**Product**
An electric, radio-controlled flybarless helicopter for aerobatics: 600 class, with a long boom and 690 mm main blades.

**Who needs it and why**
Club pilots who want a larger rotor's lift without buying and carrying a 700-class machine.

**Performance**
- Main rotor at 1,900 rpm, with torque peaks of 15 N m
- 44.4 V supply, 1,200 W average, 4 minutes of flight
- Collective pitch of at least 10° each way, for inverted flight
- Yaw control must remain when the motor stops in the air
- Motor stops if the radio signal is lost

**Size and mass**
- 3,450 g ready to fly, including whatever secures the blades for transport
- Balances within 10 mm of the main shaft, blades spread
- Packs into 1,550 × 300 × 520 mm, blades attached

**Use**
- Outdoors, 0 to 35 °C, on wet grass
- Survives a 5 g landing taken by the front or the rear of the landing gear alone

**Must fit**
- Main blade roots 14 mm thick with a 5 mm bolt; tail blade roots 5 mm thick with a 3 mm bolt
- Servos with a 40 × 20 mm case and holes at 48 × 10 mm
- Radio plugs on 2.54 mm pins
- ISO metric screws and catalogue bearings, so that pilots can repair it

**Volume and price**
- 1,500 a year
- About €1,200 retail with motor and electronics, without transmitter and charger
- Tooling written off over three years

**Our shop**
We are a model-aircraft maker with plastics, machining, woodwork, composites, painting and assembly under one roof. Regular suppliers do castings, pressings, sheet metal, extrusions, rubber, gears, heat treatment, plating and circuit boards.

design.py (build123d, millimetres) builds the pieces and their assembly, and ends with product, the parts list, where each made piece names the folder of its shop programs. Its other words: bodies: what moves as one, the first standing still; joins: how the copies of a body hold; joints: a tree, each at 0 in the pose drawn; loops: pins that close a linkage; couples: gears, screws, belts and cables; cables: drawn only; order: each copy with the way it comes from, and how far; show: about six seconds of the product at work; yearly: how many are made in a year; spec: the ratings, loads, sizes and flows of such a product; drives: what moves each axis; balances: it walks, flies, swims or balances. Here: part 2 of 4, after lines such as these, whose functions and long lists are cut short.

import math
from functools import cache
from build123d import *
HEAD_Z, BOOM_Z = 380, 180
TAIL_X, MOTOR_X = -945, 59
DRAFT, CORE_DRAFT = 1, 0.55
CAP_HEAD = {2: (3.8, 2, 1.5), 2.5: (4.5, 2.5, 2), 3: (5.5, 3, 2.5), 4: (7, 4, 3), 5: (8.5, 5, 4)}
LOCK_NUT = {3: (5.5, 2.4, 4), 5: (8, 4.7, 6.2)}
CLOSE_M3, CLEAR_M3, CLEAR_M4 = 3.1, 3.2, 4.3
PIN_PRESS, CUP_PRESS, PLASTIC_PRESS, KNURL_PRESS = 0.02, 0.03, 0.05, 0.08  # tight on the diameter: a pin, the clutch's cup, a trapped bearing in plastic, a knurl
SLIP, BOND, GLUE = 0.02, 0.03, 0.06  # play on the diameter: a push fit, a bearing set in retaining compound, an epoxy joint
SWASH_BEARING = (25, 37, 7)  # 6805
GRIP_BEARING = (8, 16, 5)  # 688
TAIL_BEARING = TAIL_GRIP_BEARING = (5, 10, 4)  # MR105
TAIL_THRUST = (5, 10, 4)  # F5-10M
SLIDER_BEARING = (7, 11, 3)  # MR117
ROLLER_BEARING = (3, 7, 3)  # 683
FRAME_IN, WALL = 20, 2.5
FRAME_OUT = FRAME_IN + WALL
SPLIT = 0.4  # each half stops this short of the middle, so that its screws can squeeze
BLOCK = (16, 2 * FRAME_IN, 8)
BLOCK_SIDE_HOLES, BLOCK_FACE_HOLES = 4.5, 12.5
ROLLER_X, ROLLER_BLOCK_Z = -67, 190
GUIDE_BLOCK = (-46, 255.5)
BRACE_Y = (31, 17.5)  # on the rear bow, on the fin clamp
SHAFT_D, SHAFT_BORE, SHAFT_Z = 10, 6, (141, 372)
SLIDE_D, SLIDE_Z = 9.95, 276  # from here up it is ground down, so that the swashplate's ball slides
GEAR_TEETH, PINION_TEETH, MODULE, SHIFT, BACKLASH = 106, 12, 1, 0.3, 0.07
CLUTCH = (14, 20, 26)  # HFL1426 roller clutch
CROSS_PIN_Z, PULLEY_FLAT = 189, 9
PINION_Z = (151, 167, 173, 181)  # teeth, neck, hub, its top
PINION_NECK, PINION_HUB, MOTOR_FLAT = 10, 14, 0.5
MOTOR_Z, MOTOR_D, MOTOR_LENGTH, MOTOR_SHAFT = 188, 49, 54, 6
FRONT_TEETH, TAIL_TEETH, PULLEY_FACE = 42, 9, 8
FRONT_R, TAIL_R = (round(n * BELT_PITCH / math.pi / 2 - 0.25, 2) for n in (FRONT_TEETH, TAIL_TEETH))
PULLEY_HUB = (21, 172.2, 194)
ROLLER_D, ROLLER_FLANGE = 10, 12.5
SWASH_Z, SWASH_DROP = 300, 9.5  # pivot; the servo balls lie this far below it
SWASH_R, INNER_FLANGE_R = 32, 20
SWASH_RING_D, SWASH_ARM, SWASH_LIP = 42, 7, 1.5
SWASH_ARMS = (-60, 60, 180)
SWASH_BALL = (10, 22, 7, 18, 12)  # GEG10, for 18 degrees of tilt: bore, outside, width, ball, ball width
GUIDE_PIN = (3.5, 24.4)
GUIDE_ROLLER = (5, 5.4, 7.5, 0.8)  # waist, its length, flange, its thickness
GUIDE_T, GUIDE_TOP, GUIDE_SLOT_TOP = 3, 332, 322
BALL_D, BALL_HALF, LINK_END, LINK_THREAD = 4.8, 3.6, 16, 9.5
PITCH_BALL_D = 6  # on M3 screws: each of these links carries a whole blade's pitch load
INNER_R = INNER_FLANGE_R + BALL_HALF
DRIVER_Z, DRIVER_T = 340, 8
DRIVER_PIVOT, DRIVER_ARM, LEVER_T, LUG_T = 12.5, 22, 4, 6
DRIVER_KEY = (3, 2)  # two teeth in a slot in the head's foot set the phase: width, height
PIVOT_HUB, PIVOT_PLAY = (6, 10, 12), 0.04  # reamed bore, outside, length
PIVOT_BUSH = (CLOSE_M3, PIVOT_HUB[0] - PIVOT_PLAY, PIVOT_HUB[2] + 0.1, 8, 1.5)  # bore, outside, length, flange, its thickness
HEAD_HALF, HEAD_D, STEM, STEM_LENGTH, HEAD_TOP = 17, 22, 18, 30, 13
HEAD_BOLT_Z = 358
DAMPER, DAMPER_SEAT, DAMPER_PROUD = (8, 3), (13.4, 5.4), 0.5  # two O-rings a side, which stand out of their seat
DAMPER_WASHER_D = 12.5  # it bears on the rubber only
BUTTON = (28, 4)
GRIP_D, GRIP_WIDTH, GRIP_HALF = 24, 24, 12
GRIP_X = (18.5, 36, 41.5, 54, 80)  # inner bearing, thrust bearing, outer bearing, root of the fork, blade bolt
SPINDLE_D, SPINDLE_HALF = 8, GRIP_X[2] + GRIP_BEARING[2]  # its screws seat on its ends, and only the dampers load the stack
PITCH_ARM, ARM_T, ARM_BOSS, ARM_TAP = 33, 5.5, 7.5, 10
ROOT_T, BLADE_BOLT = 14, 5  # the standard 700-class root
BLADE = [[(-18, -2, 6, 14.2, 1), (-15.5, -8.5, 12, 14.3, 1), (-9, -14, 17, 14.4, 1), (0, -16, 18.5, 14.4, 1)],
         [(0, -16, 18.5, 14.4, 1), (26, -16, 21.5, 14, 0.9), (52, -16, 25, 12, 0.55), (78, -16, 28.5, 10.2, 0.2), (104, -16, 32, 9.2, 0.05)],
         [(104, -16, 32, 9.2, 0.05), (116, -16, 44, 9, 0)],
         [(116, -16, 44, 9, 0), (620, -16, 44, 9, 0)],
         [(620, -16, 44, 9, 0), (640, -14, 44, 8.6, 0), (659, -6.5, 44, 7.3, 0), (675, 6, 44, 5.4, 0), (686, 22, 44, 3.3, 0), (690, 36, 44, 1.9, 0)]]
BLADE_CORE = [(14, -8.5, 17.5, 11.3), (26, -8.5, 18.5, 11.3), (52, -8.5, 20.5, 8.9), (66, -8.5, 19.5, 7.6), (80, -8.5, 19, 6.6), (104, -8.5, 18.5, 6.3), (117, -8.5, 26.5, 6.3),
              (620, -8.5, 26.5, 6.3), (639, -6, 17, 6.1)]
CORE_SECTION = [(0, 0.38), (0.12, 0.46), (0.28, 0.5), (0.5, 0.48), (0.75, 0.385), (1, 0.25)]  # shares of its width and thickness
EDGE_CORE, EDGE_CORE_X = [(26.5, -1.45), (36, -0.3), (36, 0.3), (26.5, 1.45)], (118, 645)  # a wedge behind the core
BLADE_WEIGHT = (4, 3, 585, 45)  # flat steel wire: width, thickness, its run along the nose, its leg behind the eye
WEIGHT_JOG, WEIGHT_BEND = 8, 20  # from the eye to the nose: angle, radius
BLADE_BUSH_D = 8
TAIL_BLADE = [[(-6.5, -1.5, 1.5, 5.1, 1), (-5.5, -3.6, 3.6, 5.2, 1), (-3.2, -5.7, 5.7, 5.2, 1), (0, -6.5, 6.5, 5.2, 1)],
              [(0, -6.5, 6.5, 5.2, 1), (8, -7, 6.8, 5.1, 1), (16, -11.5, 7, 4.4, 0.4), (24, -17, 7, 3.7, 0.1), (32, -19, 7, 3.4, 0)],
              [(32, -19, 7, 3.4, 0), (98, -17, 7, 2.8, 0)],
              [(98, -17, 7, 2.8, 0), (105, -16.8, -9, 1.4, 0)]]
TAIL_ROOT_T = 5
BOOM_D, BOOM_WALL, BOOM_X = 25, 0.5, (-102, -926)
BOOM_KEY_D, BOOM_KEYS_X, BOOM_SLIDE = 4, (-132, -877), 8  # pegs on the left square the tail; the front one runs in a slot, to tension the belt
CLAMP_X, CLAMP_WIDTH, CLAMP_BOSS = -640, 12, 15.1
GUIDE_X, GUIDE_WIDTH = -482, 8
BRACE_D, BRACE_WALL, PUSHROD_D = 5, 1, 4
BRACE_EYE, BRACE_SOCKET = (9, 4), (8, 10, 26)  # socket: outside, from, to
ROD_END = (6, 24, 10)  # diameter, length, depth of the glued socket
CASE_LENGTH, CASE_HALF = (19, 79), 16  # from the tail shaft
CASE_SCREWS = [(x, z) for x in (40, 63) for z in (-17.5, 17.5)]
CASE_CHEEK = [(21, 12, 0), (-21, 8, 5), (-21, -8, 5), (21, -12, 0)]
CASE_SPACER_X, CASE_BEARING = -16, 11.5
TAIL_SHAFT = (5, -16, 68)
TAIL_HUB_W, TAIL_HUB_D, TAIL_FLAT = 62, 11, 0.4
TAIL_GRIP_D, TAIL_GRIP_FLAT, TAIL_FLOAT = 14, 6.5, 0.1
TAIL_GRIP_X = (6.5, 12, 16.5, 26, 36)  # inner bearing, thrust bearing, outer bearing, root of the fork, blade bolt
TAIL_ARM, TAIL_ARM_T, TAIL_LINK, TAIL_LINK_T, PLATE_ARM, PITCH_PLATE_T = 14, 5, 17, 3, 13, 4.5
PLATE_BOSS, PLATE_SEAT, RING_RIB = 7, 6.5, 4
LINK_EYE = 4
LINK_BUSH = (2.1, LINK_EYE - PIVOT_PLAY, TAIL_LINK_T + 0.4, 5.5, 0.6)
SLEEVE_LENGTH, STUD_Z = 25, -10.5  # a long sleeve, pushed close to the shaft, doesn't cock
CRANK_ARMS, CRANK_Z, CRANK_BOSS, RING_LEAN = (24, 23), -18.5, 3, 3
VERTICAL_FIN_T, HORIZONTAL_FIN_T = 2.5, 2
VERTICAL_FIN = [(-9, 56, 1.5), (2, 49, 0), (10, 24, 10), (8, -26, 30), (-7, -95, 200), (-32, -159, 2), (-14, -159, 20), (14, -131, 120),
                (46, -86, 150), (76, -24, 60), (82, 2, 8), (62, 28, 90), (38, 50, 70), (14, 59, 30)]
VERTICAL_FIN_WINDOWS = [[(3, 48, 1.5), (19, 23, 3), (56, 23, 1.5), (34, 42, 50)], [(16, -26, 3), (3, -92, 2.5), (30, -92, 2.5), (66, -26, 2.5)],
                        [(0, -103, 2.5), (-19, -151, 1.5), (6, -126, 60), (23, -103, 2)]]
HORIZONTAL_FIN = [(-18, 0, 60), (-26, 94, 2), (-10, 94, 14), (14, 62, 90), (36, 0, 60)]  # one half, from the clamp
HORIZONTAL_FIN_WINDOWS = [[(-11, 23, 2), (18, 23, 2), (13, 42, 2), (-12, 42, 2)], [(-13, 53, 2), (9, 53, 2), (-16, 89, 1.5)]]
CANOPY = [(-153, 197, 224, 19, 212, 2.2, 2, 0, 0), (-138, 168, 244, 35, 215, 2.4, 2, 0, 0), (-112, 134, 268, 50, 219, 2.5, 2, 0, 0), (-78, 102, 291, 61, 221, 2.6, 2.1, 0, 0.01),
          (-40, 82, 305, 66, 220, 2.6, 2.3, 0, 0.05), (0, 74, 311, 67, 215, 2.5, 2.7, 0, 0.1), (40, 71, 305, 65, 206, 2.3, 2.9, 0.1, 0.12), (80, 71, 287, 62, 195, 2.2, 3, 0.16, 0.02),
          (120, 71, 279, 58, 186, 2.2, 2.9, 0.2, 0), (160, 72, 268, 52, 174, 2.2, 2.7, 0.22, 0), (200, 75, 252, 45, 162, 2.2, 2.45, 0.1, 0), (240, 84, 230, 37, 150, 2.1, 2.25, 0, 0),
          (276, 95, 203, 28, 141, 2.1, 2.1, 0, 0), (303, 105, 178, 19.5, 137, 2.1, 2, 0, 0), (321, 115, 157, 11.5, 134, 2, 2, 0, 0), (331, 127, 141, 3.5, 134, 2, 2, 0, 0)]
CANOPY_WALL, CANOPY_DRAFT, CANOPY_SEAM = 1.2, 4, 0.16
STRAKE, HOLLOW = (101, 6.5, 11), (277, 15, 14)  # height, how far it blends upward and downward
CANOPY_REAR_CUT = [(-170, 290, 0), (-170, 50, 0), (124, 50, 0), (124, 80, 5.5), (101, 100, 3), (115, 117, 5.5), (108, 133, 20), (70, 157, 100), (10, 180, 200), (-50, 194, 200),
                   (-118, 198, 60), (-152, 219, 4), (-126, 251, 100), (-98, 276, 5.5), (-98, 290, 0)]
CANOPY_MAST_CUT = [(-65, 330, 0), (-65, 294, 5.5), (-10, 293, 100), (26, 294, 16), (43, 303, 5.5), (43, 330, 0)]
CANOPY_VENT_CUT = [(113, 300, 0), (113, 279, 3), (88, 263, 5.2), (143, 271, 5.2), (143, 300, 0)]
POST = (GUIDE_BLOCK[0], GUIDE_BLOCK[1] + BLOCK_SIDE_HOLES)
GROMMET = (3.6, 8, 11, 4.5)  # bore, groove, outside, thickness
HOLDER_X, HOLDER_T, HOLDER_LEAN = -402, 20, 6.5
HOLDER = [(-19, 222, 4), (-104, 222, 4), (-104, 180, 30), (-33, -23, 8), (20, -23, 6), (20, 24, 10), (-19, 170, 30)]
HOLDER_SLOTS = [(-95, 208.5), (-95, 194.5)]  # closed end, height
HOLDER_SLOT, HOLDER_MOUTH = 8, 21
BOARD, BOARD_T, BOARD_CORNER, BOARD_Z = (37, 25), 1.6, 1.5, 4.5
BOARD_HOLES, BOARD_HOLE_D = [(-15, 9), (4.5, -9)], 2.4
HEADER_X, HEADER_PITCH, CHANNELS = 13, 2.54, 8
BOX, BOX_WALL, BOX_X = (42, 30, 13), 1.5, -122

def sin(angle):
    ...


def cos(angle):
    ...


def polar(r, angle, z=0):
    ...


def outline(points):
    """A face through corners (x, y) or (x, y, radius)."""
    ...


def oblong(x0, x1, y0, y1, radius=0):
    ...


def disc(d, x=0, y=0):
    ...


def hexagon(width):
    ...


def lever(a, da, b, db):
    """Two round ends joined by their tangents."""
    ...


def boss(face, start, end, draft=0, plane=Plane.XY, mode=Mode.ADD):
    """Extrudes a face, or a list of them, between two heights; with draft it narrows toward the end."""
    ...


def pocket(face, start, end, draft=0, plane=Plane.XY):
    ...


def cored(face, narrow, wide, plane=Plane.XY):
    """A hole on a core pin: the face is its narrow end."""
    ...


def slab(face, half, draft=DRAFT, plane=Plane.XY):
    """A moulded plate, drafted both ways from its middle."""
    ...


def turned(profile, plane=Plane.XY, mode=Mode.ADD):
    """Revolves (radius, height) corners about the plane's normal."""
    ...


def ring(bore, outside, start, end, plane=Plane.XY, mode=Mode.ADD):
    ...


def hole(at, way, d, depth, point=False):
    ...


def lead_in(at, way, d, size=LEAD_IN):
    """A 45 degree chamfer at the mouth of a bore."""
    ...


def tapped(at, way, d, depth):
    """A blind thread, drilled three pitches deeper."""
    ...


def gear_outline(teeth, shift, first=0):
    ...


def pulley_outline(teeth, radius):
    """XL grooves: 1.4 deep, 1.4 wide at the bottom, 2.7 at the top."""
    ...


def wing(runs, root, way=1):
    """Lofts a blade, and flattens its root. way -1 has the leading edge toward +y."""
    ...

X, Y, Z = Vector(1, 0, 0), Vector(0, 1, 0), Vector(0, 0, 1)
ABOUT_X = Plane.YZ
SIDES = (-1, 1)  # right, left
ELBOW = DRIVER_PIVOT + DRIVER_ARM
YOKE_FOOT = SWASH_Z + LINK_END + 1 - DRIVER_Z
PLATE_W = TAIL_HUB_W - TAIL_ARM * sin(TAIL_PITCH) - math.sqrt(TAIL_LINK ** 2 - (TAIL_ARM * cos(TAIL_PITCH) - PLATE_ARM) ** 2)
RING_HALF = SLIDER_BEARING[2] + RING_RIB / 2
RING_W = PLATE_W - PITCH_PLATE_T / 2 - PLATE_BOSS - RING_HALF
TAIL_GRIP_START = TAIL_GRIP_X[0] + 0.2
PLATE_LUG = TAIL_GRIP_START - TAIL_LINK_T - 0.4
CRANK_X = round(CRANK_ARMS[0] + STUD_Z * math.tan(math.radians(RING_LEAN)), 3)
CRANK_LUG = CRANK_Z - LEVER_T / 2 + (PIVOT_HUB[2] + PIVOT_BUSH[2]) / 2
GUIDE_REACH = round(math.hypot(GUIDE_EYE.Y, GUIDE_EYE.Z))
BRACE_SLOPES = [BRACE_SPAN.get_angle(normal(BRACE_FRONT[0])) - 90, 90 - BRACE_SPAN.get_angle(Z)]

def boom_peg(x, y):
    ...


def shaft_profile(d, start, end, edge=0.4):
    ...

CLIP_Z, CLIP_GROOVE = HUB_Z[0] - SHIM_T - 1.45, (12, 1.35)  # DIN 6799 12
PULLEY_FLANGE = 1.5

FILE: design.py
def front_pulley_moulding():
    """It lies about the middle of the belt."""
    half, (hub_d, bottom, top) = PULLEY_FACE / 2, PULLEY_HUB
    with BuildPart() as pulley:
        boss(pulley_outline(FRONT_TEETH, FRONT_R), -half, half)
        boss(disc(2 * FRONT_R + 4), -half - PULLEY_FLANGE, -half)
        pocket(disc(2 * FRONT_R - 7), half, -half + 1, 2)
        boss(disc(hub_d), -half, top - BOOM_Z, DRAFT)
        boss(disc(hub_d - 2), -half, bottom - BOOM_Z, DRAFT)
        flat = PULLEY_FLAT + (CROSS_PIN_Z - BOOM_Z - half) * sin(CORE_DRAFT)
        for side in SIDES:  # seats for the cross pin's head and nut
            cored(oblong(-hub_d / 2, hub_d / 2, side * flat, side * hub_d), half, top - BOOM_Z)
        Hole((CLUTCH[0] + SLIP) / 2)
        with PolarLocations(20.5, 6, 30):
            Hole(13 / 2)
    return pulley.part


def make_front_pulley():
    moulding = front_pulley_moulding()
    with BuildPart() as pulley:
        add(moulding)
        hole((0, -PULLEY_HUB[0], CROSS_PIN_Z - BOOM_Z), Y, CLOSE_M3, 2 * PULLEY_HUB[0])
    return pulley.part


PINION_SCREW_Z = (PINION_Z[2] + PINION_Z[3]) / 2


def make_pinion():
    bottom, neck, hub, top = PINION_Z
    with BuildPart() as pinion:
        boss(gear_outline(PINION_TEETH, SHIFT), bottom, neck)
        ring(0, PINION_NECK, neck, hub)
        ring(0, PINION_HUB, hub, top)
        Hole((MOTOR_SHAFT + SLIP) / 2, 2 * top)
        lead_in((0, 0, top), -Z, MOTOR_SHAFT)
        hole((0, -PINION_HUB / 2, PINION_SCREW_Z), Y, 4, PINION_HUB / 2)  # tapped M4
    return pinion.part


ROLLER_HALF, ROLLER_BORE = PULLEY_FACE / 2 + 0.75, ROLLER_BEARING[1] + BOND
ROLLER_PROFILE = [(ROLLER_BORE / 2, -ROLLER_HALF), (ROLLER_FLANGE / 2, -ROLLER_HALF), (ROLLER_FLANGE / 2, -3.75), (ROLLER_D / 2, -3.75),
                  (ROLLER_D / 2, 3.75), (ROLLER_FLANGE / 2, 3.75), (ROLLER_FLANGE / 2, ROLLER_HALF), (ROLLER_BORE / 2, ROLLER_HALF)]
ROLLER_SLEEVE = (CLOSE_M3, 4.7)
ROLLER_STAND = ROLLER_BLOCK_Z - BLOCK[2] / 2 - BOOM_Z - ROLLER_BEARING[2]


def make_belt_roller():
    with BuildPart() as roller:
        turned(ROLLER_PROFILE)
        for way in SIDES:
            lead_in((0, 0, way * ROLLER_HALF), Z * -way, ROLLER_BORE)
    return roller.part


def make_roller_sleeve():
    with BuildPart() as sleeve:
        ring(*ROLLER_SLEEVE, 0, ROLLER_STAND)
    return sleeve.part


# ---------------------------------------------------------------- swashplate and driver

SWASH_TOP = SWASH_BEARING[2] / 2 - SWASH_DROP  # of the big bearing, from the pivot
INNER_BORE = 20
INNER_PROFILE = [(INNER_BORE / 2, SWASH_TOP - SWASH_BEARING[2]), (SWASH_BEARING[0] / 2 - 0.4, SWASH_TOP - SWASH_BEARING[2]), ((SWASH_BEARING[0] - BOND) / 2, SWASH_TOP - SWASH_BEARING[2] + 0.4),
                 ((SWASH_BEARING[0] - BOND) / 2, SWASH_TOP), (14.2, SWASH_TOP), (14.2, -3.2), (INNER_FLANGE_R, -3.2), (INNER_FLANGE_R, 3.2), (14, 4), ((SWASH_BALL[1] + BOND) / 2, 4),
                 ((SWASH_BALL[1] + BOND) / 2, -SWASH_BALL[2] / 2), (INNER_BORE / 2, -SWASH_BALL[2] / 2)]
BALL_TAP, SWASH_LIP_D = 5.5, SWASH_BEARING[1] - 2.4
INNER_TAPS = [(polar(INNER_FLANGE_R, a), polar(-1, a), d) for a, d in ((0, 3), (90, 2), (180, 3), (270, 2))]
OUTER_TAPS = [(polar(SWASH_R - BALL_HALF, a), polar(-1, a)) for a in SWASH_ARMS]


def make_swash_inner_ring():
    with BuildPart() as inner:
        turned(INNER_PROFILE)
        lead_in((0, 0, INNER_PROFILE[9][1]), -Z, SWASH_BALL[1])
        for at, way, d in INNER_TAPS:
            tapped(at, way, d, BALL_TAP)
    return inner.part


def make_swash_outer_ring():
    half = SWASH_BEARING[2] / 2
    with BuildPart() as outer:
        with BuildSketch(Plane.XY.offset(-half - SWASH_LIP)) as star:
            Circle(SWASH_RING_D / 2)
            for a in SWASH_ARMS:
                add(Rot(0, 0, a) * outline([(15, -8), (SWASH_R - BALL_HALF, -SWASH_ARM / 2 + 0.8, 1), (SWASH_R - BALL_HALF, SWASH_ARM / 2 - 0.8, 1), (15, 8)]))
            fillet([v for v in star.vertices() if abs(math.hypot(v.X, v.Y) - SWASH_RING_D / 2) < 0.01 and min(abs(v.Y), abs(v.X)) > 0.1], 4)
        extrude(amount=2 * half + SWASH_LIP)
        hole((0, 0, half), -Z, SWASH_BEARING[1] + BOND, 2 * half)
        lead_in((0, 0, half), -Z, SWASH_BEARING[1])
        Hole(SWASH_LIP_D / 2)
        for at, way in OUTER_TAPS:
            tapped(at, way, 2, BALL_TAP)
    return outer.part


GUIDE_PIN_PROFILE = [(1.05, 0), (1.5, 0), (GUIDE_PIN[0] / 2, 2), (GUIDE_PIN[0] / 2, GUIDE_PIN[1]), (1.05, GUIDE_PIN[1])]


def make_guide_pin():
    with BuildPart() as pin:
        turned(GUIDE_PIN_PROFILE)
    return pin.part


GUIDE_ROLLER_BORE, GUIDE_ROLLER_HALF = GUIDE_PIN[0] + 0.1, GUIDE_ROLLER[1] / 2 + GUIDE_ROLLER[3]


def make_guide_roller():
    """It rolls in the guide's slot, and slides on its pin as the swashplate tilts fore and aft."""
    waist, length, flange, _ = GUIDE_ROLLER
    with BuildPart() as roller:
        ring(GUIDE_ROLLER_BORE, flange, -GUIDE_ROLLER_HALF, GUIDE_ROLLER_HALF)
        ring(waist, flange + 1, -length / 2, length / 2, mode=Mode.SUBTRACT)
    return roller.part


def make_swash_guide():
    """Drawn as seen from behind, about the middle of its block, which shuts the roller's way in."""
    (high, top), slot = (z - GUIDE_BLOCK[1] for z in (GUIDE_SLOT_TOP, GUIDE_TOP)), GUIDE_ROLLER[0] + 0.3
    with BuildPart() as guide:
        boss(outline([(-18, -7, 3), (18, -7, 3), (18, 7, 3), (9.5, 14, 8), (8.5, top - 16, 20), (5, top, 3), (-5, top, 3), (-8.5, top - 16, 20), (-9.5, 14, 8), (-18, 7, 3)]), 0, GUIDE_T)
        pocket([lever((0, 0), slot, (0, high), slot), disc(GUIDE_ROLLER[2] + 0.4)], 0, GUIDE_T)
        with Locations(*((side * BLOCK_FACE_HOLES, 0) for side in SIDES)):
            Hole(CLEAR_M3 / 2)
    return guide.part


DRIVER_SLIT, DRIVER_CLAMP = 1.2, (11, 3.4, 6.5)  # screw from the shaft, half width of the ears, screw above the pivots
DRIVER_TOP = HEAD_Z - STEM_LENGTH - DRIVER_Z  # it lies against the head's foot


def driver_hub_moulding():
    half, (screw_x, ear, _), (key, key_height) = DRIVER_T / 2, DRIVER_CLAMP, DRIVER_KEY
    with BuildPart() as hub:
        for end in (-half, DRIVER_TOP):
            boss([disc(16), oblong(4, screw_x + 3.5, -ear - 0.06, ear + 0.06, 1)], 0, end, CORE_DRAFT)
        slab(oblong(-LUG_T / 2, LUG_T / 2, -DRIVER_PIVOT - 4, DRIVER_PIVOT + 4, 1), half, 0.6)
        boss(oblong(0.03 - key / 2, key / 2 - 0.03, -7.5, 7.5), DRIVER_TOP, DRIVER_TOP + key_height - 0.2)
        for end in (-half, DRIVER_TOP + key_height):
            cored([disc(SLIDE_D - 0.8), oblong(0, screw_x + 5, -DRIVER_SLIT / 2, DRIVER_SLIT / 2)], 0, end)
    return hub.part


def make_driver_hub():
    moulding, (screw_x, ear, screw_z) = driver_hub_moulding(), DRIVER_CLAMP
    with BuildPart() as hub:
        add(moulding)
        Hole((SLIDE_D + SLIP) / 2)
        hole((screw_x, -ear - 1, screw_z), Y, CLEAR_M3, 2 * ear + 2)
        for side in SIDES:
            hole((-LUG_T, side * DRIVER_PIVOT, 0), X, CLOSE_M3, 2 * LUG_T)
    return hub.part


def make_driver_arm():
    """Long hubs and a cross-shaped web: the drive acts across its hinges."""
    bore, outside, length = PIVOT_HUB
    with BuildPart() as arm:
        slab([disc(outside), disc(outside, DRIVER_ARM)], length / 2, CORE_DRAFT)
        slab(oblong(0, DRIVER_ARM, -1.5, 1.5), length / 2 - 0.5, CORE_DRAFT)
        slab(oblong(0, DRIVER_ARM, -4, 4), 1.5)
        with Locations((0, 0), (DRIVER_ARM, 0)):
            Hole(bore / 2)
    return arm.part


YOKE_X, YOKE_TAP = INNER_R - ELBOW, 7.8


def make_driver_yoke():
    """It hangs from the elbow, cranked so that its ball end stands upright."""
    with BuildPart() as yoke:
        slab(disc(8.5), LUG_T / 2)
        slab(lever((0, 0), 5, (YOKE_X, YOKE_FOOT + 10), 4.4), LUG_T / 2 - 0.2)
        turned([(0, YOKE_FOOT), (3, YOKE_FOOT), (3, YOKE_FOOT + 10), (2.3, YOKE_FOOT + 11), (0, YOKE_FOOT + 11)], Plane((YOKE_X, 0, 0), z_dir=Y))
        Hole(CLOSE_M3 / 2)
        tapped((YOKE_X, YOKE_FOOT, 0), Y, 2.5, YOKE_TAP)
    return yoke.part


def bush_profile(bore, outside, length, flange, thickness):
    return [(bore / 2, 0), (outside / 2, 0), (outside / 2, length), (flange / 2, length), (flange / 2, length + thickness), (bore / 2, length + thickness)]


def make_pivot_bush():
    with BuildPart() as bush:
        turned(bush_profile(*PIVOT_BUSH))
    return bush.part


def make_link_bush():
    with BuildPart() as bush:
        turned(bush_profile(*LINK_BUSH))
    return bush.part


# ---------------------------------------------------------------- head and main blades

HEAD_OUTLINE = [(-STEM / 2, -STEM_LENGTH, 2), (STEM / 2, -STEM_LENGTH, 2), (STEM / 2, -12, 6), (HEAD_D / 2, -6, 8), (HEAD_D / 2, 6, 8),
                (5, HEAD_TOP, 3), (-5, HEAD_TOP, 3), (-HEAD_D / 2, 6, 8), (-HEAD_D / 2, -6, 8), (-STEM / 2, -12, 6)]
HEAD_BOSS_D, SPINDLE_BORE, BUTTON_TAP = HEAD_D - 1, 9, 5.4
HEAD_SOCKET = SHAFT_Z[1] - HEAD_Z + STEM_LENGTH + 0.5


def make_head_hub():
    """The spindle lies along z, the main shaft along y."""
    with BuildPart() as hub:
        boss(outline(HEAD_OUTLINE), -STEM / 2, STEM / 2)
        boss(disc(HEAD_BOSS_D), -HEAD_HALF, HEAD_HALF)
        Hole(SPINDLE_BORE / 2)
        for way in SIDES:
            hole((0, 0, way * HEAD_HALF), Z * -way, *DAMPER_SEAT)
            lead_in((0, 0, way * HEAD_HALF), Z * -way, DAMPER_SEAT[0])
        lead_in((0, -STEM_LENGTH, 0), Y, SHAFT_D)
        hole((0, -STEM_LENGTH, 0), Y, SLIDE_D + SLIP, HEAD_SOCKET)
        hole((0, -STEM_LENGTH, 0), Y, SHAFT_D - 0.2, HEAD_SOCKET + 1)
        pocket(oblong(-DRIVER_KEY[0] / 2, DRIVER_KEY[0] / 2, -STEM_LENGTH, DRIVER_KEY[1] - STEM_LENGTH), -STEM, STEM)
        with Locations((0, HEAD_BOLT_Z - HEAD_Z)):
            Hole(CLOSE_M3 / 2)
        tapped((0, HEAD_TOP, 0), -Y, 3, BUTTON_TAP)
    return hub.part


BUTTON_PROFILE = [(CLEAR_M3 / 2, 0), (5, 0), (BUTTON[0] / 2, BUTTON[1] - 1.8), (BUTTON[0] / 2, BUTTON[1] - 0.6), (BUTTON[0] / 2 - 0.6, BUTTON[1]), (3, BUTTON[1]), (3, 1.5), (CLEAR_M3 / 2, 1.5)]


def make_head_button():
    with BuildPart() as button:
        turned(BUTTON_PROFILE)
    return button.part


SPINDLE_TAP = 12


def make_spindle():
    with BuildPart() as spindle:
        turned(shaft_profile(SPINDLE_D, -SPINDLE_HALF, SPINDLE_HALF, 0.3))
        for way in SIDES:
            tapped((0, 0, way * SPINDLE_HALF), Z * -way, 5, SPINDLE_TAP)
    return spindle.part


DAMPER_FACE = HEAD_HALF + DAMPER_PROUD
DAMPER_WASHER_PROFILE = [(SPINDLE_D / 2 + 0.05, 0), (DAMPER_WASHER_D / 2, 0), (DAMPER_WASHER_D / 2, 0.7), (5.2, 0.7), (5.2, GRIP_X[0] - DAMPER_FACE), (SPINDLE_D / 2 + 0.05, GRIP_X[0] - DAMPER_FACE)]


def make_damper_washer():
    with BuildPart() as washer:
        turned(DAMPER_WASHER_PROFILE)
    return washer.part


BOLT_SEAT, BOLT_BOSS, BOLT_BOSS_D, FORK_HALF = GRIP_HALF + 3.5, GRIP_HALF + 4.5, 13, ROOT_T / 2 + 0.02
FORK_RIB = (3, 3.5, 22)  # round the edge of each cheek: width, height, length of its ramp


def main_grip_moulding():
    """It lies along x, with its pitch arm on the leading side."""
    inner, thrust, outer, root, bolt = GRIP_X
    start, seat_r, r = inner + 0.3, (GRIP_BEARING[1] - PLASTIC_PRESS) / 2, GRIP_D / 2
    (rib, rise, ramp), half = FORK_RIB, GRIP_WIDTH / 2
    with BuildPart() as grip:
        turned([(0, start), (r - 1.5, start), (r - 0.8, start + 1), (r - 0.8, inner + 6), (r - 1.5, inner + 9), (r - 1.5, thrust - 6), (r - 0.2, thrust), (r - 0.2, root), (0, root)], ABOUT_X)
        with BuildPart() as fork:
            slab(outline([(outer + 2, -5, 2), (root + 4, -half, 20), (bolt + half, -half, 11), (bolt + half, half, 11), (root + 4, half, 20), (outer + 2, 5, 2)]), GRIP_HALF + rise, 2)
            fillet(fork.faces().sort_by(Axis.Z)[0].edges() + fork.faces().sort_by(Axis.Z)[-1].edges(), 1)
            for way in SIDES:
                pocket(lever((outer - half, 0), 2 * (half - rib), (bolt, 0), 2 * (half - rib)), way * (GRIP_HALF + rise), way * GRIP_HALF, 3)
                pocket(outline([(x, way * z) for x, z in ((outer, GRIP_HALF), (root - 4, GRIP_HALF), (root - 4 + ramp, GRIP_HALF + rise), (outer, GRIP_HALF + rise))]), -half, half, plane=Plane.XZ)
        slab(outline([(BALL_HALF, -PITCH_ARM - 3.5, 1), (17, -PITCH_ARM - 3.5, 6), (42, -8.5), (start + 1, -8.5), (start + 1, -15, 4), (12, -PITCH_ARM + 3.5, 3), (BALL_HALF, -PITCH_ARM + 3.5, 1)]), ARM_T / 2)
        turned([(0, BALL_HALF), (ARM_BOSS / 2, BALL_HALF), (ARM_BOSS / 2, BALL_HALF + ARM_TAP), (2, BALL_HALF + ARM_TAP + 4), (0, BALL_HALF + ARM_TAP + 4)], Plane((0, -PITCH_ARM, 0), z_dir=X))
        for way in SIDES:
            boss(disc(BOLT_BOSS_D, bolt), way * GRIP_HALF, way * BOLT_BOSS, 3)
            pocket(disc(BLADE_BOLT - 0.4, bolt), way * BOLT_BOSS, way * GRIP_HALF, DRAFT)
        pocket(disc(9.2, bolt), BOLT_BOSS, BOLT_SEAT, 2)
        pocket(Pos(bolt, 0) * hexagon(8.3), -BOLT_BOSS, -BOLT_SEAT, 1)
        pocket(oblong(root, bolt + GRIP_WIDTH, -GRIP_D, GRIP_D), -FORK_HALF, FORK_HALF)
        turned([(0, start - 1), (seat_r, start - 1), (seat_r, inner + GRIP_BEARING[2]), (7, inner + GRIP_BEARING[2]), (6.8, thrust - 5), (4.5, thrust - 5), (4.5, thrust),
                (seat_r, thrust), (seat_r, outer + GRIP_BEARING[2]), (seat_r + 0.55, bolt + GRIP_WIDTH), (0, bolt + GRIP_WIDTH)], ABOUT_X, Mode.SUBTRACT)
        lead_in((start, 0, 0), X, GRIP_BEARING[1])
        cored(disc(2, -PITCH_ARM), BALL_HALF + ARM_TAP + 1, BALL_HALF, ABOUT_X)
    return grip.part


def make_main_grip():
    moulding = main_grip_moulding()
    with BuildPart() as grip:
        add(moulding)
        with Locations((GRIP_X[4], 0)):
            Hole(BLADE_BOLT / 2 + 0.05)  # drilled through the cheeks, so that no knit line lies behind it
        tapped((BALL_HALF, -PITCH_ARM, 0), X, 3, ARM_TAP)
    return grip.part


CORE_NOSE, WEIGHT_EYE_R = BLADE_CORE[0][1], (BLADE_BUSH_D + GLUE + BLADE_WEIGHT[0]) / 2
WEIGHT_Y = CORE_NOSE - BLADE_WEIGHT[0] / 2
WEIGHT_RAMP = (-WEIGHT_Y - WEIGHT_EYE_R * cos(WEIGHT_JOG) - WEIGHT_BEND * (1 - cos(WEIGHT_JOG))) / sin(WEIGHT_JOG)
WEIGHT_START = polar(WEIGHT_EYE_R, 90 - WEIGHT_JOG) + polar(BLADE_WEIGHT[3], -WEIGHT_JOG)


@cache
def make_blade_core():
    """Rigid foam. It is glued behind the weight, and the two skins centre it in the mould."""
    with BuildPart() as core:
        loft([Plane.YZ.offset(x) * outline([(front + u * (back - front), -side * v * t) for side in SIDES for u, v in CORE_SECTION[::side]]) for x, front, back, t in BLADE_CORE], ruled=True)
        pocket(Rot(0, 0, -WEIGHT_JOG) * oblong(0, BLADE_WEIGHT[3], -30, WEIGHT_EYE_R + BLADE_WEIGHT[0] / 2), -ROOT_T, ROOT_T)
    return core.part


@cache
def make_edge_core():
    """It keeps the trailing edge light."""
    with BuildPart() as core:
        boss(outline(EDGE_CORE), *EDGE_CORE_X, plane=ABOUT_X)
    return core.part


@cache
def make_blade_weight():
    """It balances the blade at a third of its chord, and is its spar and safety wire too: the eye goes round the bush, and carries the pull to the bolt. It is hardened and tempered once bent."""
    width, thickness, run, leg = BLADE_WEIGHT
    with BuildPart() as weight:
        with BuildLine():
            short = Line(WEIGHT_START, WEIGHT_START - polar(leg, -WEIGHT_JOG))
            eye = JernArc(short @ 1, short % 1, WEIGHT_EYE_R, 180)
            ramp = Line(eye @ 1, eye @ 1 + (eye % 1) * WEIGHT_RAMP)
            jog = JernArc(ramp @ 1, ramp % 1, WEIGHT_BEND, WEIGHT_JOG)
            Line(jog @ 1, jog @ 1 + X * run)
        with BuildSketch(Plane(WEIGHT_START, x_dir=Z, z_dir=short % 0)):
            Rectangle(thickness, width)
        sweep()
    return weight.part


def blade_body():
    with BuildPart() as body:
        wing(BLADE, ROOT_T)
        Hole(BLADE_BUSH_D / 2 + 0.03)
    return body.part


def make_main_blade():
    body, inserts = blade_body(), [make_blade_core(), make_edge_core(), make_blade_weight()]
    with BuildPart() as blade:
        add(body)
        add(inserts, mode=Mode.SUBTRACT)
    return blade.part


BLADE_BUSH = (BLADE_BOLT + 0.1, BLADE_BUSH_D, ROOT_T - 0.2)


def make_blade_bush():
    bore, outside, length = BLADE_BUSH
    with BuildPart() as bush:
        ring(bore, outside, -length / 2, length / 2)
    return bush.part


# ---------------------------------------------------------------- boom, braces and fins

def make_boom():
    with BuildPart() as boom:
        ring(BOOM_D - 2 * BOOM_WALL, BOOM_D, BOOM_X[1], BOOM_X[0], ABOUT_X)
        front, rear = BOOM_KEYS_X
        pocket([lever((front - BOOM_SLIDE / 2, 0), BOOM_KEY_D, (front + BOOM_SLIDE / 2, 0), BOOM_KEY_D), disc(BOOM_KEY_D, rear)], 0, -BOOM_D, plane=Plane.XZ)
    return boom.part


def brace_end(slope):
    """The socket lies along x; the eye is tilted so that it lies flat under its screw."""
    outside, start, end = BRACE_SOCKET
    eye, half = Plane.XY.rotated((0, slope, 0)), BRACE_EYE[1] / 2
    with BuildPart() as part:
        slab(lever((0, 0), BRACE_EYE[0], (5, 0), 6), half, 2, eye)
        turned([(0, 3.5), (1.6, 3.5), (outside / 2, start + 1), (outside / 2 - 0.3, end), (0, end)], ABOUT_X)
        cored(disc(BRACE_D + GLUE), start, end, ABOUT_X)
        ring(0, CLEAR_M3, -half - 1, half + 1, eye, Mode.SUBTRACT)
    return part.part


def make_brace_front_end():
    return brace_end(-BRACE_SLOPES[0])


def make_brace_rear_end():
    return brace_end(-BRACE_SLOPES[1])


ROD_END_TAP = 8


def make_pushrod_end():
    d, length, depth = ROD_END
    with BuildPart() as end:
        ring(0, d, 0, length, ABOUT_X)
        tapped((0, 0, 0), X, 2.5, ROD_END_TAP)
        hole((length, 0, 0), -X, PUSHROD_D + 0.1, depth, point=True)
    return end.part


def make_rod_guide():
    """A ring that is glued on the boom, with the pushrod's eye toward +x."""
    with BuildPart() as guide:
        slab(disc(BOOM_D + 4), GUIDE_WIDTH / 2)
        slab(lever((BOOM_D / 2, 0), 6, (GUIDE_REACH, 0), 11), 1.5)
        Hole((BOOM_D + GLUE) / 2)
        with Locations((GUIDE_REACH, 0)):
            Hole(7 / 2)
    return guide.part


def make_fin_clamp():
    """One of two like saddles."""
    with BuildPart() as clamp:
        turned([(0, -CLAMP_WIDTH / 2), (BOOM_D / 2 + WALL - 0.5, -CLAMP_WIDTH / 2), (BOOM_D / 2 + WALL, 1 - CLAMP_WIDTH / 2), (BOOM_D / 2 + WALL, CLAMP_WIDTH / 2 - 1),
                (BOOM_D / 2 + WALL - 0.5, CLAMP_WIDTH / 2), (0, CLAMP_WIDTH / 2)], ABOUT_X)
        for side in SIDES:
            boss(disc(8.4, 0, side * BRACE_Y[1]), 0, CLAMP_BOSS, DRAFT)
        boss(oblong(-1.4, 1.4, -BRACE_Y[1], BRACE_Y[1]), 0, CLAMP_BOSS, DRAFT)
        ring(0, BOOM_D, -CLAMP_WIDTH, CLAMP_WIDTH, ABOUT_X, Mode.SUBTRACT)
        split(bisect_by=Plane.XY.offset(SPLIT))
        cored([disc(CLEAR_M3, 0, side * BRACE_Y[1]) for side in SIDES], 0, CLAMP_BOSS)
    return clamp.part


def make_horizontal_fin():
    with BuildPart() as fin:
        boss(outline([*HORIZONTAL_FIN, *((x, -y, r) for x, y, r in HORIZONTAL_FIN[-2:0:-1])]), 0, HORIZONTAL_FIN_T)
        for side in SIDES:
            for window in HORIZONTAL_FIN_WINDOWS:
                pocket(outline([(x, side * y, r) for x, y, r in window]), 0, HORIZONTAL_FIN_T)
            hole((0, side * BRACE_Y[1], 0), Z, CLEAR_M3, HORIZONTAL_FIN_T + 1)
    return fin.part


def make_vertical_fin():
    """Drawn about the tail shaft."""
    with BuildPart() as fin:
        boss(outline(VERTICAL_FIN), 0, VERTICAL_FIN_T)
        for window in VERTICAL_FIN_WINDOWS:
            pocket(outline(window), 0, VERTICAL_FIN_T)
        with Locations(*CASE_SCREWS[:2]):
            Hole(CLEAR_M3 / 2)
        with Locations(*CASE_SCREWS[2:]):
            Hole(6.2 / 2)  # the heads of the front screws pass
    return fin.part


# ---------------------------------------------------------------- tail

CHEEK_IN = BOOM_D / 2 + 0.5
CASE_WINDOW = (45, 58, -8, 8)


def case_half(screw_hole, draft):
    """Half a boom clamp with a cheek for the bearing, about the tail shaft, outer face up."""
    (rear, front), tube_r = CASE_LENGTH, BOOM_D / 2 + WALL
    with BuildPart() as case:
        turned([(0, rear), (tube_r - 1, rear), (tube_r, rear + 1), (tube_r, front - 1), (tube_r - 1, front), (0, front)], ABOUT_X)
        boss(outline(CASE_CHEEK), CHEEK_IN, CHEEK_IN + WALL)
        loft([oblong(rear - 0.4, rear + 4.3, -12.9, 12.9), Pos(0, 0, CHEEK_IN + WALL) * oblong(rear - 0.7, rear + 4, -12.6, 12.6)])  # the wall that carries the cheek
        boss(disc(15), CHEEK_IN, CASE_BEARING, 3)
        boss(disc(15), CHEEK_IN + WALL, CASE_HALF + 0.5, 3)
        boss(oblong(CASE_SCREWS[0][0], CASE_SCREWS[2][0], -20, 20), 0, SPLIT + WALL)
        for x, y in CASE_SCREWS:
            boss(disc(8, x, y), 0, CASE_HALF, DRAFT)
        ring(0, BOOM_D, rear - 1, front + 1, ABOUT_X, Mode.SUBTRACT)
        split(bisect_by=Plane.XY.offset(SPLIT))
        pocket(oblong(*CASE_WINDOW, 3), tube_r + 1, 5, 2)
        hole((0, 0, CASE_BEARING), Z, TAIL_BEARING[1] - PLASTIC_PRESS, TAIL_BEARING[2])
        lead_in((0, 0, CASE_BEARING), Z, TAIL_BEARING[1])
        Hole(TAIL_BEARING[1] / 2 - 0.8)
        pocket([disc(screw_hole, *at) for at in CASE_SCREWS], 0, CASE_HALF, draft)
        with Locations((CASE_SPACER_X, 0)):
            Hole(3.4 / 2)
    return case.part


def make_right_tail_case():
    half = case_half(3, 0)  # tapped M3
    with BuildPart() as case:
        add(half)
        root = (RING_W - 8) * sin(CORE_DRAFT)
        boss(oblong(CRANK_X - 4.3, CRANK_X + 6, CRANK_LUG - root, CRANK_LUG + LUG_T + root, 0.5), 8, RING_W + 4.5, CORE_DRAFT)  # lug for the bellcrank
        pocket(oblong(CRANK_X - 2.3, CRANK_X + 4, CRANK_LUG + 1.8, CRANK_LUG + LUG_T - 1.8, 0.8), 8, CHEEK_IN + 2 * WALL, DRAFT)
        ring(0, BOOM_D, CASE_LENGTH[0] - 1, CASE_LENGTH[1] + 1, ABOUT_X, Mode.SUBTRACT)
        hole((CRANK_X, CRANK_LUG - 1, RING_W), Y, CLOSE_M3, LUG_T + 2)
    return case.part


def make_left_tail_case():
    half = case_half(CLEAR_M3, -CORE_DRAFT)
    with BuildPart() as case:
        add(half)
        boom_peg(BOOM_KEYS_X[1] - TAIL_X, 0)
        mirror(about=Plane.XY, mode=Mode.REPLACE)
    return case.part


TAIL_SPACER_D, TAIL_SPACER_TAP = 6, 7


def make_tail_spacer():
    with BuildPart() as spacer:
        ring(0, TAIL_SPACER_D, -CHEEK_IN, CHEEK_IN)
        for way in SIDES:
            tapped((0, 0, way * CHEEK_IN), Z * -way, 3, TAIL_SPACER_TAP)
    return spacer.part


TAIL_PIN_W, TAIL_FLAT_HALF = -8, 2.5


def make_tail_shaft():
    d, start, end = TAIL_SHAFT
    with BuildPart() as shaft:
        turned(shaft_profile(d, start, end, 0.3))
        pocket(oblong(-d, d, d / 2 - TAIL_FLAT, d), TAIL_HUB_W - TAIL_FLAT_HALF, TAIL_HUB_W + TAIL_FLAT_HALF)
        hole((-d, 0, TAIL_PIN_W), X, 2 - PIN_PRESS, 2 * d)
    return shaft.part


TAIL_FLANGE_D = 19

def tail_pulley_moulding():
    half = PULLEY_FACE / 2
    with BuildPart() as pulley:
        boss(pulley_outline(TAIL_TEETH, TAIL_R), -half, half)
        turned([(0, -half), (TAIL_FLANGE_D / 2, -half), (TAIL_FLANGE_D / 2, -half - 1.2), (5.3, -half - 1.2), (5.1, 0.8 - CASE_BEARING), (3.3, 0.8 - CASE_BEARING), (3.3, -CASE_BEARING), (0, -CASE_BEARING)])
        Hole((TAIL_SHAFT[0] + SLIP) / 2)
    return pulley.part


def make_tail_pulley():
    moulding = tail_pulley_moulding()
    with BuildPart() as pulley:
        add(moulding)
        hole((-10, 0, TAIL_PIN_W), X, 2, 20)
    return pulley.part


def make_pulley_flange():
    half = PULLEY_FACE / 2
    with BuildPart() as flange:
        turned([(0, half), (TAIL_FLANGE_D / 2, half), (TAIL_FLANGE_D / 2, half + 1.2), (4.2, half + 1.2), (3.4, CASE_BEARING), (0, CASE_BEARING)])
        Hole(TAIL_SHAFT[0] / 2 + 0.08, 2 * CASE_BEARING)
    return flange.part


SLEEVE_FOOT, SLEEVE_STEP = RING_W - PLATE_W - RING_HALF, -0.2 - PITCH_PLATE_T / 2 - PLATE_BOSS  # under and over the bearings, from the pitch plate's middle
KNURL_R, SLEEVE_TOP = (PLATE_SEAT + KNURL_PRESS) / 2, SLEEVE_FOOT - 0.8 + SLEEVE_LENGTH
SLIDER_PROFILE = [(TAIL_SHAFT[0] / 2 + 0.015, SLEEVE_FOOT - 0.8), (4.1, SLEEVE_FOOT - 0.8), (4.1, SLEEVE_FOOT), (SLIDER_BEARING[0] / 2, SLEEVE_FOOT),
                  (SLIDER_BEARING[0] / 2, SLEEVE_STEP), (KNURL_R, SLEEVE_STEP), (KNURL_R, SLEEVE_TOP - 0.3), (KNURL_R - 0.3, SLEEVE_TOP), (TAIL_SHAFT[0] / 2 + 0.015, SLEEVE_TOP)]


def make_slider_sleeve():
    """Its seat for the pitch plate is knurled."""
    with BuildPart() as sleeve:
        turned(SLIDER_PROFILE)
    return sleeve.part


RING_LUG, RING_BORE, STUD_THREAD = 7.9, 8.8, 3.2


def make_slider_ring():
    """The rib between its bearings carries the pitch load both ways."""
    with BuildPart() as part:
        slab([disc(15), oblong(-2.6, 2.6, -RING_LUG, -5, 0.5)], RING_HALF, CORE_DRAFT)
        Hole(RING_BORE / 2)
        for way in SIDES:
            hole((0, 0, way * RING_HALF), Z * -way, SLIDER_BEARING[1] - PLASTIC_PRESS, SLIDER_BEARING[2])
            lead_in((0, 0, way * RING_HALF), Z * -way, SLIDER_BEARING[1])
        hole((0, -RING_LUG, 0), Y, 2, RING_LUG)  # tapped M2
    return part.part


def make_pitch_plate():
    """Its long boss keeps it clear of the bellcrank."""
    half = PITCH_PLATE_T / 2
    with BuildPart() as plate:
        slab(disc(11.5), half)
        slab(oblong(-PLATE_LUG, PLATE_LUG, -PLATE_ARM - 3, PLATE_ARM + 3, 1), half, 0.6)
        turned([(0, -half), (5.4, -half), (5.1, 1 - half - PLATE_BOSS), (4.2, -half - PLATE_BOSS), (0, -half - PLATE_BOSS)])
        Hole(PLATE_SEAT / 2)
        for side in SIDES:
            hole((-5, side * PLATE_ARM, 0), X, 2, 10)  # tapped M2
    return plate.part


def make_tail_link():
    with BuildPart() as link:
        for x in (0, TAIL_LINK):
            boss(disc(7, x), -TAIL_LINK_T / 2, TAIL_LINK_T / 2)
        boss(oblong(0, TAIL_LINK, -1.8, 1.8), -TAIL_LINK_T / 2, TAIL_LINK_T / 2)
        with Locations((0, 0), (TAIL_LINK, 0)):
            Hole(LINK_EYE / 2)  # reamed
    return link.part


CRANK_EYE, CRANK_SOCKET = BALL_D + 0.1, STUD_Z - CRANK_Z + 1.5


def make_bellcrank():
    """Its arms pass under the tail case; the hub and the socket for the slider's ball stand up from them."""
    (bore, outside, length), (out, back) = PIVOT_HUB, CRANK_ARMS
    with BuildPart() as crank:
        slab([lever((0, 0), outside, (-out, 0), 8.6), lever((0, 0), outside, (0, back), 7)], LEVER_T / 2)
        boss(disc(outside - 0.2), LEVER_T / 2, length - LEVER_T / 2, CORE_DRAFT)
        boss(disc(8.4, -out), LEVER_T / 2, CRANK_SOCKET, CORE_DRAFT)
        boss(oblong(-out, 0, -1.3, 1.3), LEVER_T / 2, CRANK_SOCKET - 2, CORE_DRAFT)
        boss(disc(5.6, 0, back), -LEVER_T / 2, -LEVER_T / 2 - CRANK_BOSS, DRAFT)
        Hole(bore / 2)
        with Locations((-out, 0)):
            Hole(CRANK_EYE / 2)
        with Locations((0, back)):
            Hole(2 / 2)  # tapped M2
    return crank.part


STUB_END, STUB_TAP = TAIL_GRIP_X[2] + TAIL_GRIP_BEARING[2] + TAIL_FLOAT, 8.5  # the screw seats on the stub, and leaves the grip free
TAIL_HUB_HALF = [(TAIL_HUB_D / 2, 4), (TAIL_HUB_D / 2 - 1.5, 5.5), (3.2, 5.5), (3.2, TAIL_GRIP_X[0]), (TAIL_GRIP_BEARING[0] / 2, TAIL_GRIP_X[0]), (TAIL_GRIP_BEARING[0] / 2, STUB_END), (0, STUB_END)]


def make_tail_hub():
    with BuildPart() as hub:
        turned([*TAIL_HUB_HALF, *((r, -x) for r, x in TAIL_HUB_HALF[::-1])], ABOUT_X)
        Hole(TAIL_SHAFT[0] / 2 + 0.01)
        hole((0, TAIL_HUB_D, 0), -Y, 3, TAIL_HUB_D)  # tapped M3
        for way in SIDES:
            tapped((way * STUB_END, 0, 0), X * -way, 3, STUB_TAP)
    return hub.part


TAIL_GRIP_END, TAIL_GRIP_WEB, TAIL_GRIP_NOSE, TAIL_FORK_HALF = TAIL_GRIP_X[4] + 6, 7, 3.5, TAIL_ROOT_T / 2 + 0.02


def tail_arm_outline():
    return lever((0, 0), TAIL_GRIP_D, (TAIL_ARM, 0), 6)


def make_tail_grip():
    """It lies along x, with its arm on the leading side."""
    inner, thrust, outer, root, bolt = TAIL_GRIP_X
    with BuildPart() as grip:
        ring(0, TAIL_GRIP_D, TAIL_GRIP_START, TAIL_GRIP_END, ABOUT_X)
        boss(tail_arm_outline(), TAIL_GRIP_START, TAIL_GRIP_START + TAIL_ARM_T, plane=ABOUT_X)
        for way in SIDES:
            corner = Vector(TAIL_GRIP_END, way * TAIL_GRIP_NOSE)
            pocket(outline([tuple(p)[:2] for p in (corner, corner + polar(10, way * 150), corner + Y * way * 5)]), -10, 10)
            pocket(oblong(root, TAIL_GRIP_END + 1, -10, 10), way * TAIL_GRIP_FLAT, way * 10)
        pocket(oblong(root, TAIL_GRIP_END + 1, -10, 10), -TAIL_FORK_HALF, TAIL_FORK_HALF)
        hole((TAIL_GRIP_END, 0, 0), -X, TAIL_THRUST[1] + BOND, TAIL_GRIP_END - thrust)
        hole((inner, 0, 0), X, TAIL_GRIP_BEARING[1] + BOND, TAIL_GRIP_BEARING[2])
        lead_in((TAIL_GRIP_START, 0, 0), X, TAIL_GRIP_BEARING[1])
        hole((inner, 0, 0), X, TAIL_GRIP_WEB, 10)
        hole((inner, TAIL_ARM, 0), X, 2, 10)  # tapped M2
        with Locations((bolt, 0)):
            Hole(CLOSE_M3 / 2)
    return grip.part


def make_tail_blade():
    with BuildPart() as blade:
        wing(TAIL_BLADE, TAIL_ROOT_T, -1)
        Hole(CLOSE_M3 / 2)
    return blade.part


# ---------------------------------------------------------------- canopy and blade holder

def canopy_rows(steps=2):
    """The canopy's rows, with more between them on a smooth curve."""
    rows = [tuple(2 * a - b for a, b in zip(*CANOPY[:2])), *CANOPY, tuple(2 * a - b for a, b in zip(*CANOPY[:-3:-1]))]
    between = lambda a, b, c, d, t: b + t * (c - a + t * (2 * a - 5 * b + 4 * c - d + t * (3 * (b - c) + d - a))) / 2
    return [*(tuple(between(*column, k / steps) for column in zip(*rows[i:i + 4])) for i in range(len(CANOPY) - 1) for k in range(steps)), CANOPY[-1]]


CANOPY_LEAN = math.tan(math.radians(CANOPY_DRAFT))
CANOPY_TURNS = [*range(0, 120, 6), *range(120, 156, 3), *range(156, 181, 6)]  # closer at the strake


def swell(z, crest, upward_blend, downward_blend):
    return math.exp(-((z - crest) / (upward_blend if z > crest else downward_blend)) ** 2)


def canopy_points(row):
    """Half a section, from the top seam round to the bottom one."""
    x, bottom, top, width, widest, above, below, strake, hollow = row
    points = []
    for turn in CANOPY_TURNS:
        high, power = (top - widest, above) if turn < 90 else (widest - bottom, below)
        c, s = cos(turn), abs(sin(turn))
        scale = (abs(c) ** power + s ** power) ** (-1 / power)
        out = width * s * scale
        z = widest + (high - CANOPY_LEAN * out) * c * scale
        points.append(Vector(x, z, out * (1 + strake * swell(z, *STRAKE) - hollow * swell(z, *HOLLOW))))
    return points


def canopy_skin(wall):
    """The points of all sections, so far inside the outer face."""
    net, skin = [canopy_points(row) for row in canopy_rows()], []
    for behind, row, ahead in zip([net[0], *net], net, [*net[1:], net[-1]]):
        skin.append([])
        for p, a, b, up, down in zip(row, behind, ahead, [row[0], *row], [*row[1:], row[-1]]):
            n = (down - up).cross(b - a).normalized()
            inward = Vector(0, n.Y, n.Z * (p.Z > 0.01)) / -(n.Y ** 2 + n.Z ** 2)
            skin[-1].append(p + (inward.normalized() / 2 - X if row is net[-1] else inward) * wall)
    return skin


def canopy_body(wall=0, past=0):
    """The right half as a solid, outer face up, running on past the seam; with a wall, the room inside it."""
    sections = []
    for points in canopy_skin(wall):
        corners = [points[-1], points[-1] - Vector(0, CANOPY_LEAN, 1) * past, points[0] + Vector(0, CANOPY_LEAN, -1) * past, points[0]]
        sections.append(Wire([Edge.make_spline(points, parameters=CANOPY_TURNS), *(Edge.make_line(a, b) for a, b in zip(corners, corners[1:]))]))
    return Solid.make_loft(sections)


@cache
def canopy_half():
    with BuildPart() as canopy:
        add(canopy_body(0, 2))
        add(canopy_body(CANOPY_WALL, 4), mode=Mode.SUBTRACT)
        split(bisect_by=Plane.XY.offset(CANOPY_SEAM / 2))
        for opening in (CANOPY_REAR_CUT, CANOPY_MAST_CUT, CANOPY_VENT_CUT):
            pocket(outline(opening), -1, 80)
        pocket(disc(GROMMET[1], *POST), 0, 80)
    return canopy.part


def make_right_canopy():
    return canopy_half()


def make_left_canopy():
    half = canopy_half()
    with BuildPart() as canopy:
        add(half)
        mirror(about=Plane.XY, mode=Mode.REPLACE)
    return canopy.part


GROMMET_Y, GROMMET_LEAN, GROMMET_UPHILL = 59.7, 23, (-2, 0, 9)  # where the canopy crosses the post, how far and which way it leans in there
POST_LENGTH = GROMMET_Y - FRAME_OUT + 5.5
POST_PROFILE = [(0, -8), (1.1, -8), (1.5, -7.6), (1.5, -1.6), (1.1, -1.6), (1.1, 0), (3, 0), (3, POST_LENGTH - 9), (2, POST_LENGTH - 9), (2, POST_LENGTH - 2.4),
                (2.5, POST_LENGTH - 2.4), (2.5, POST_LENGTH - 1.8), (1.4, POST_LENGTH), (0, POST_LENGTH)]  # its barb holds the grommet


def make_canopy_post():
    with BuildPart() as post:
        turned(POST_PROFILE)
    return post.part


def make_blade_holder():
    with BuildPart() as holder:
        boss(outline(HOLDER), -HOLDER_T / 2, HOLDER_T / 2)
        for y, z in HOLDER_SLOTS:
            pocket(lever((y + HOLDER_SLOT / 2, z), HOLDER_SLOT, (20, z), HOLDER_SLOT), -HOLDER_T, HOLDER_T)
        Hole(BOOM_D / 2 - 0.25)
        pocket(oblong(0, 40, -HOLDER_MOUTH / 2, HOLDER_MOUTH / 2), -HOLDER_T, HOLDER_T)
    return holder.part


# ---------------------------------------------------------------- stabiliser

def make_stabiliser_board():
    with BuildPart() as board:
        boss(oblong(-BOARD[0] / 2, BOARD[0] / 2, -BOARD[1] / 2, BOARD[1] / 2, BOARD_CORNER), 0, BOARD_T)
        with Locations(*BOARD_HOLES):
            Hole(BOARD_HOLE_D / 2)
    return board.part


def box_outline(inset=0):
    return oblong(inset - BOX[0] / 2, BOX[0] / 2 - inset, inset - BOX[1] / 2, BOX[1] / 2 - inset, 3 - inset)


BOX_SEAM = BOARD_Z + BOARD_T


def make_stabiliser_base():
    with BuildPart() as base:
        boss(box_outline(), BOX_SEAM, 0, DRAFT)
        pocket(box_outline(BOX_WALL), BOX_SEAM, BOX_WALL, DRAFT)
        for x, y in BOARD_HOLES:
            boss(disc(4.6, x, y), BOX_WALL, BOARD_Z, DRAFT)
            hole((x, y, BOARD_Z), -Z, 2, BOARD_Z + 1)  # tapped M2
    return base.part


LID_SEAT, HEADER_HALF = BOX_SEAM + 3.8, HEADER_PITCH * CHANNELS / 2


def make_stabiliser_lid():
    with BuildPart() as lid:
        boss(box_outline(), BOX_SEAM, BOX[2], DRAFT)
        pocket(box_outline(BOX_WALL), BOX_SEAM, BOX[2] - BOX_WALL, DRAFT)
        pocket(oblong(HEADER_X - 4.3, HEADER_X + 4.3, -HEADER_HALF - 0.4, HEADER_HALF + 0.4, 0.5), BOX[2] - BOX_WALL, BOX[2])
        for x, y in BOARD_HOLES:
            boss(disc(7, x, y), BOX[2] - BOX_WALL, LID_SEAT - 1.2, DRAFT)
            boss(disc(4.8, x, y), LID_SEAT - 1.2, BOX_SEAM, DRAFT)
            pocket(disc(4.7, x, y), BOX[2], LID_SEAT, DRAFT)
            hole((x, y, LID_SEAT), -Z, BOARD_HOLE_D, 5)
    return lid.part


# ---------------------------------------------------------------- bought parts

@cache
def cap_screw(d, length):
    """ISO 4762."""
    head, height, key = CAP_HEAD[d]
    with BuildPart() as screw:
        turned([(0, -length), (0.38 * d, -length), (d / 2, 0.12 * d - length), (d / 2, 0), (head / 2, 0), (head / 2, 0.9 * height), (head / 2 - 0.08 * d, height), (0, height)])
        pocket(hexagon(key), height, 0.45 * height)
    return screw.part


@cache
def set_screw(d, length):
    """ISO 4026."""
    with BuildPart() as screw:
        turned([(0, -length), (0.38 * d, -length), (d / 2, 0.12 * d - length), (d / 2, 0), (0, 0)])
        pocket(hexagon(d / 2), 0, -0.39 * d)
    return screw.part


@cache
def lock_nut(d):
    """ISO 10511."""
    width, thread, height = LOCK_NUT[d]
    with BuildPart() as nut:
        boss(hexagon(width), 0, thread)
        turned([(0, thread), (0.47 * width, thread), (0.4 * width, height), (0, height)])
        Hole(d / 2)
    return nut.part


@cache
def plain_ring(bore, outside, length):
    with BuildPart() as part:
        ring(bore, outside, 0, length)
    return part.part


@cache
def threaded_rod(length):
    with BuildPart() as rod:
        turned(shaft_profile(2.5, -length, 0, 0.3))
    return rod.part


@cache
def dowel(d, length):
    with BuildPart() as pin:
        turned(shaft_profile(d, 0, length, 0.1 * d))
    return pin.part


def circlip():
    with BuildPart() as clip:
        ring(CLIP_GROOVE[0], 23, 0, 1.3)
        pocket(outline([(0, -5.2), (5, -5.2), (12, -6.5), (12, 6.5), (5, 5.2), (0, 5.2)]), 0, 1.3)
    return clip.part


def damper():
    with BuildPart() as o_ring:
        Torus((DAMPER[0] + DAMPER[1]) / 2, DAMPER[1] / 2)
    return o_ring.part


def inner_ring(size):
    bore, outside, width = size
    return plain_ring(bore, bore + 0.32 * (outside - bore), width)


@cache
def outer_ring(size):
    """With its shields."""
    bore, outside, width = size
    gap, lip = bore / 2 + 0.19 * (outside - bore), bore / 2 + 0.36 * (outside - bore)
    with BuildPart() as part:
        turned([(gap, 0.3), (lip, 0.3), (lip, 0), (outside / 2, 0), (outside / 2, width), (lip, width), (lip, width - 0.3), (gap, width - 0.3)])
    return part.part


def thrust_cage(size):
    """The race with the larger bore, which fits the housing, and the balls."""
    bore, outside, width = size
    with BuildPart() as cage:
        ring(bore + 0.2, outside, 0, 1.2)
        ring(bore + 0.2, outside - 0.4, 1.2, width - 1.2)
    return cage.part


def thrust_race(size):
    return plain_ring(size[0], size[1] - 0.2, 1.2)


def swash_ball():
    with BuildPart() as ball:
        Sphere(SWASH_BALL[3] / 2)
        ring(SWASH_BALL[0], 30, -SWASH_BALL[4] / 2, SWASH_BALL[4] / 2, mode=Mode.INTERSECT)
    return ball.part


def swash_ball_race():
    with BuildPart() as race:
        Cylinder(SWASH_BALL[1] / 2, SWASH_BALL[2])
        Sphere(SWASH_BALL[3] / 2 + 0.03, mode=Mode.SUBTRACT)
    return race.part


def link_ball():
    with BuildPart() as ball:
        Sphere(BALL_D / 2)
        Cylinder(1.4, 2 * BALL_HALF)
        Hole(2.05 / 2)
    return ball.part


def pitch_ball():
    """A flange at each end spreads the load of its screw."""
    with BuildPart() as ball:
        Sphere(PITCH_BALL_D / 2)
        Cylinder(1.9, 2 * BALL_HALF)
        for way in SIDES:
            ring(0, 5.5, way * (BALL_HALF - 0.6), way * BALL_HALF)
        Hole(3.05 / 2)
    return ball.part


def link_end(ball_d):
    with BuildPart() as end:
        Cylinder(ball_d / 2 + 1.5, 2.2)
        turned([(0, ball_d / 2 + 0.6), (1, ball_d / 2 + 0.6), (2.2, 7.5), (2.2, LINK_END), (0, LINK_END)], ABOUT_X)
        Sphere(ball_d / 2 + 0.03, mode=Mode.SUBTRACT)
        hole((LINK_END, 0, 0), -X, 2.5, LINK_THREAD)
    return end.part


def ball_stud():
    """Its shoulder is the origin."""
    reach = -STUD_Z / cos(RING_LEAN) - RING_LUG
    with BuildPart() as stud:
        turned([(0, -STUD_THREAD), (1, -STUD_THREAD), (1, 0), (2.2, 0), (2.2, 0.5), (1.6, 0.7), (1.6, reach), (0, reach)])
        with Locations((0, 0, reach)):
            Sphere(BALL_D / 2)
    return stud.part
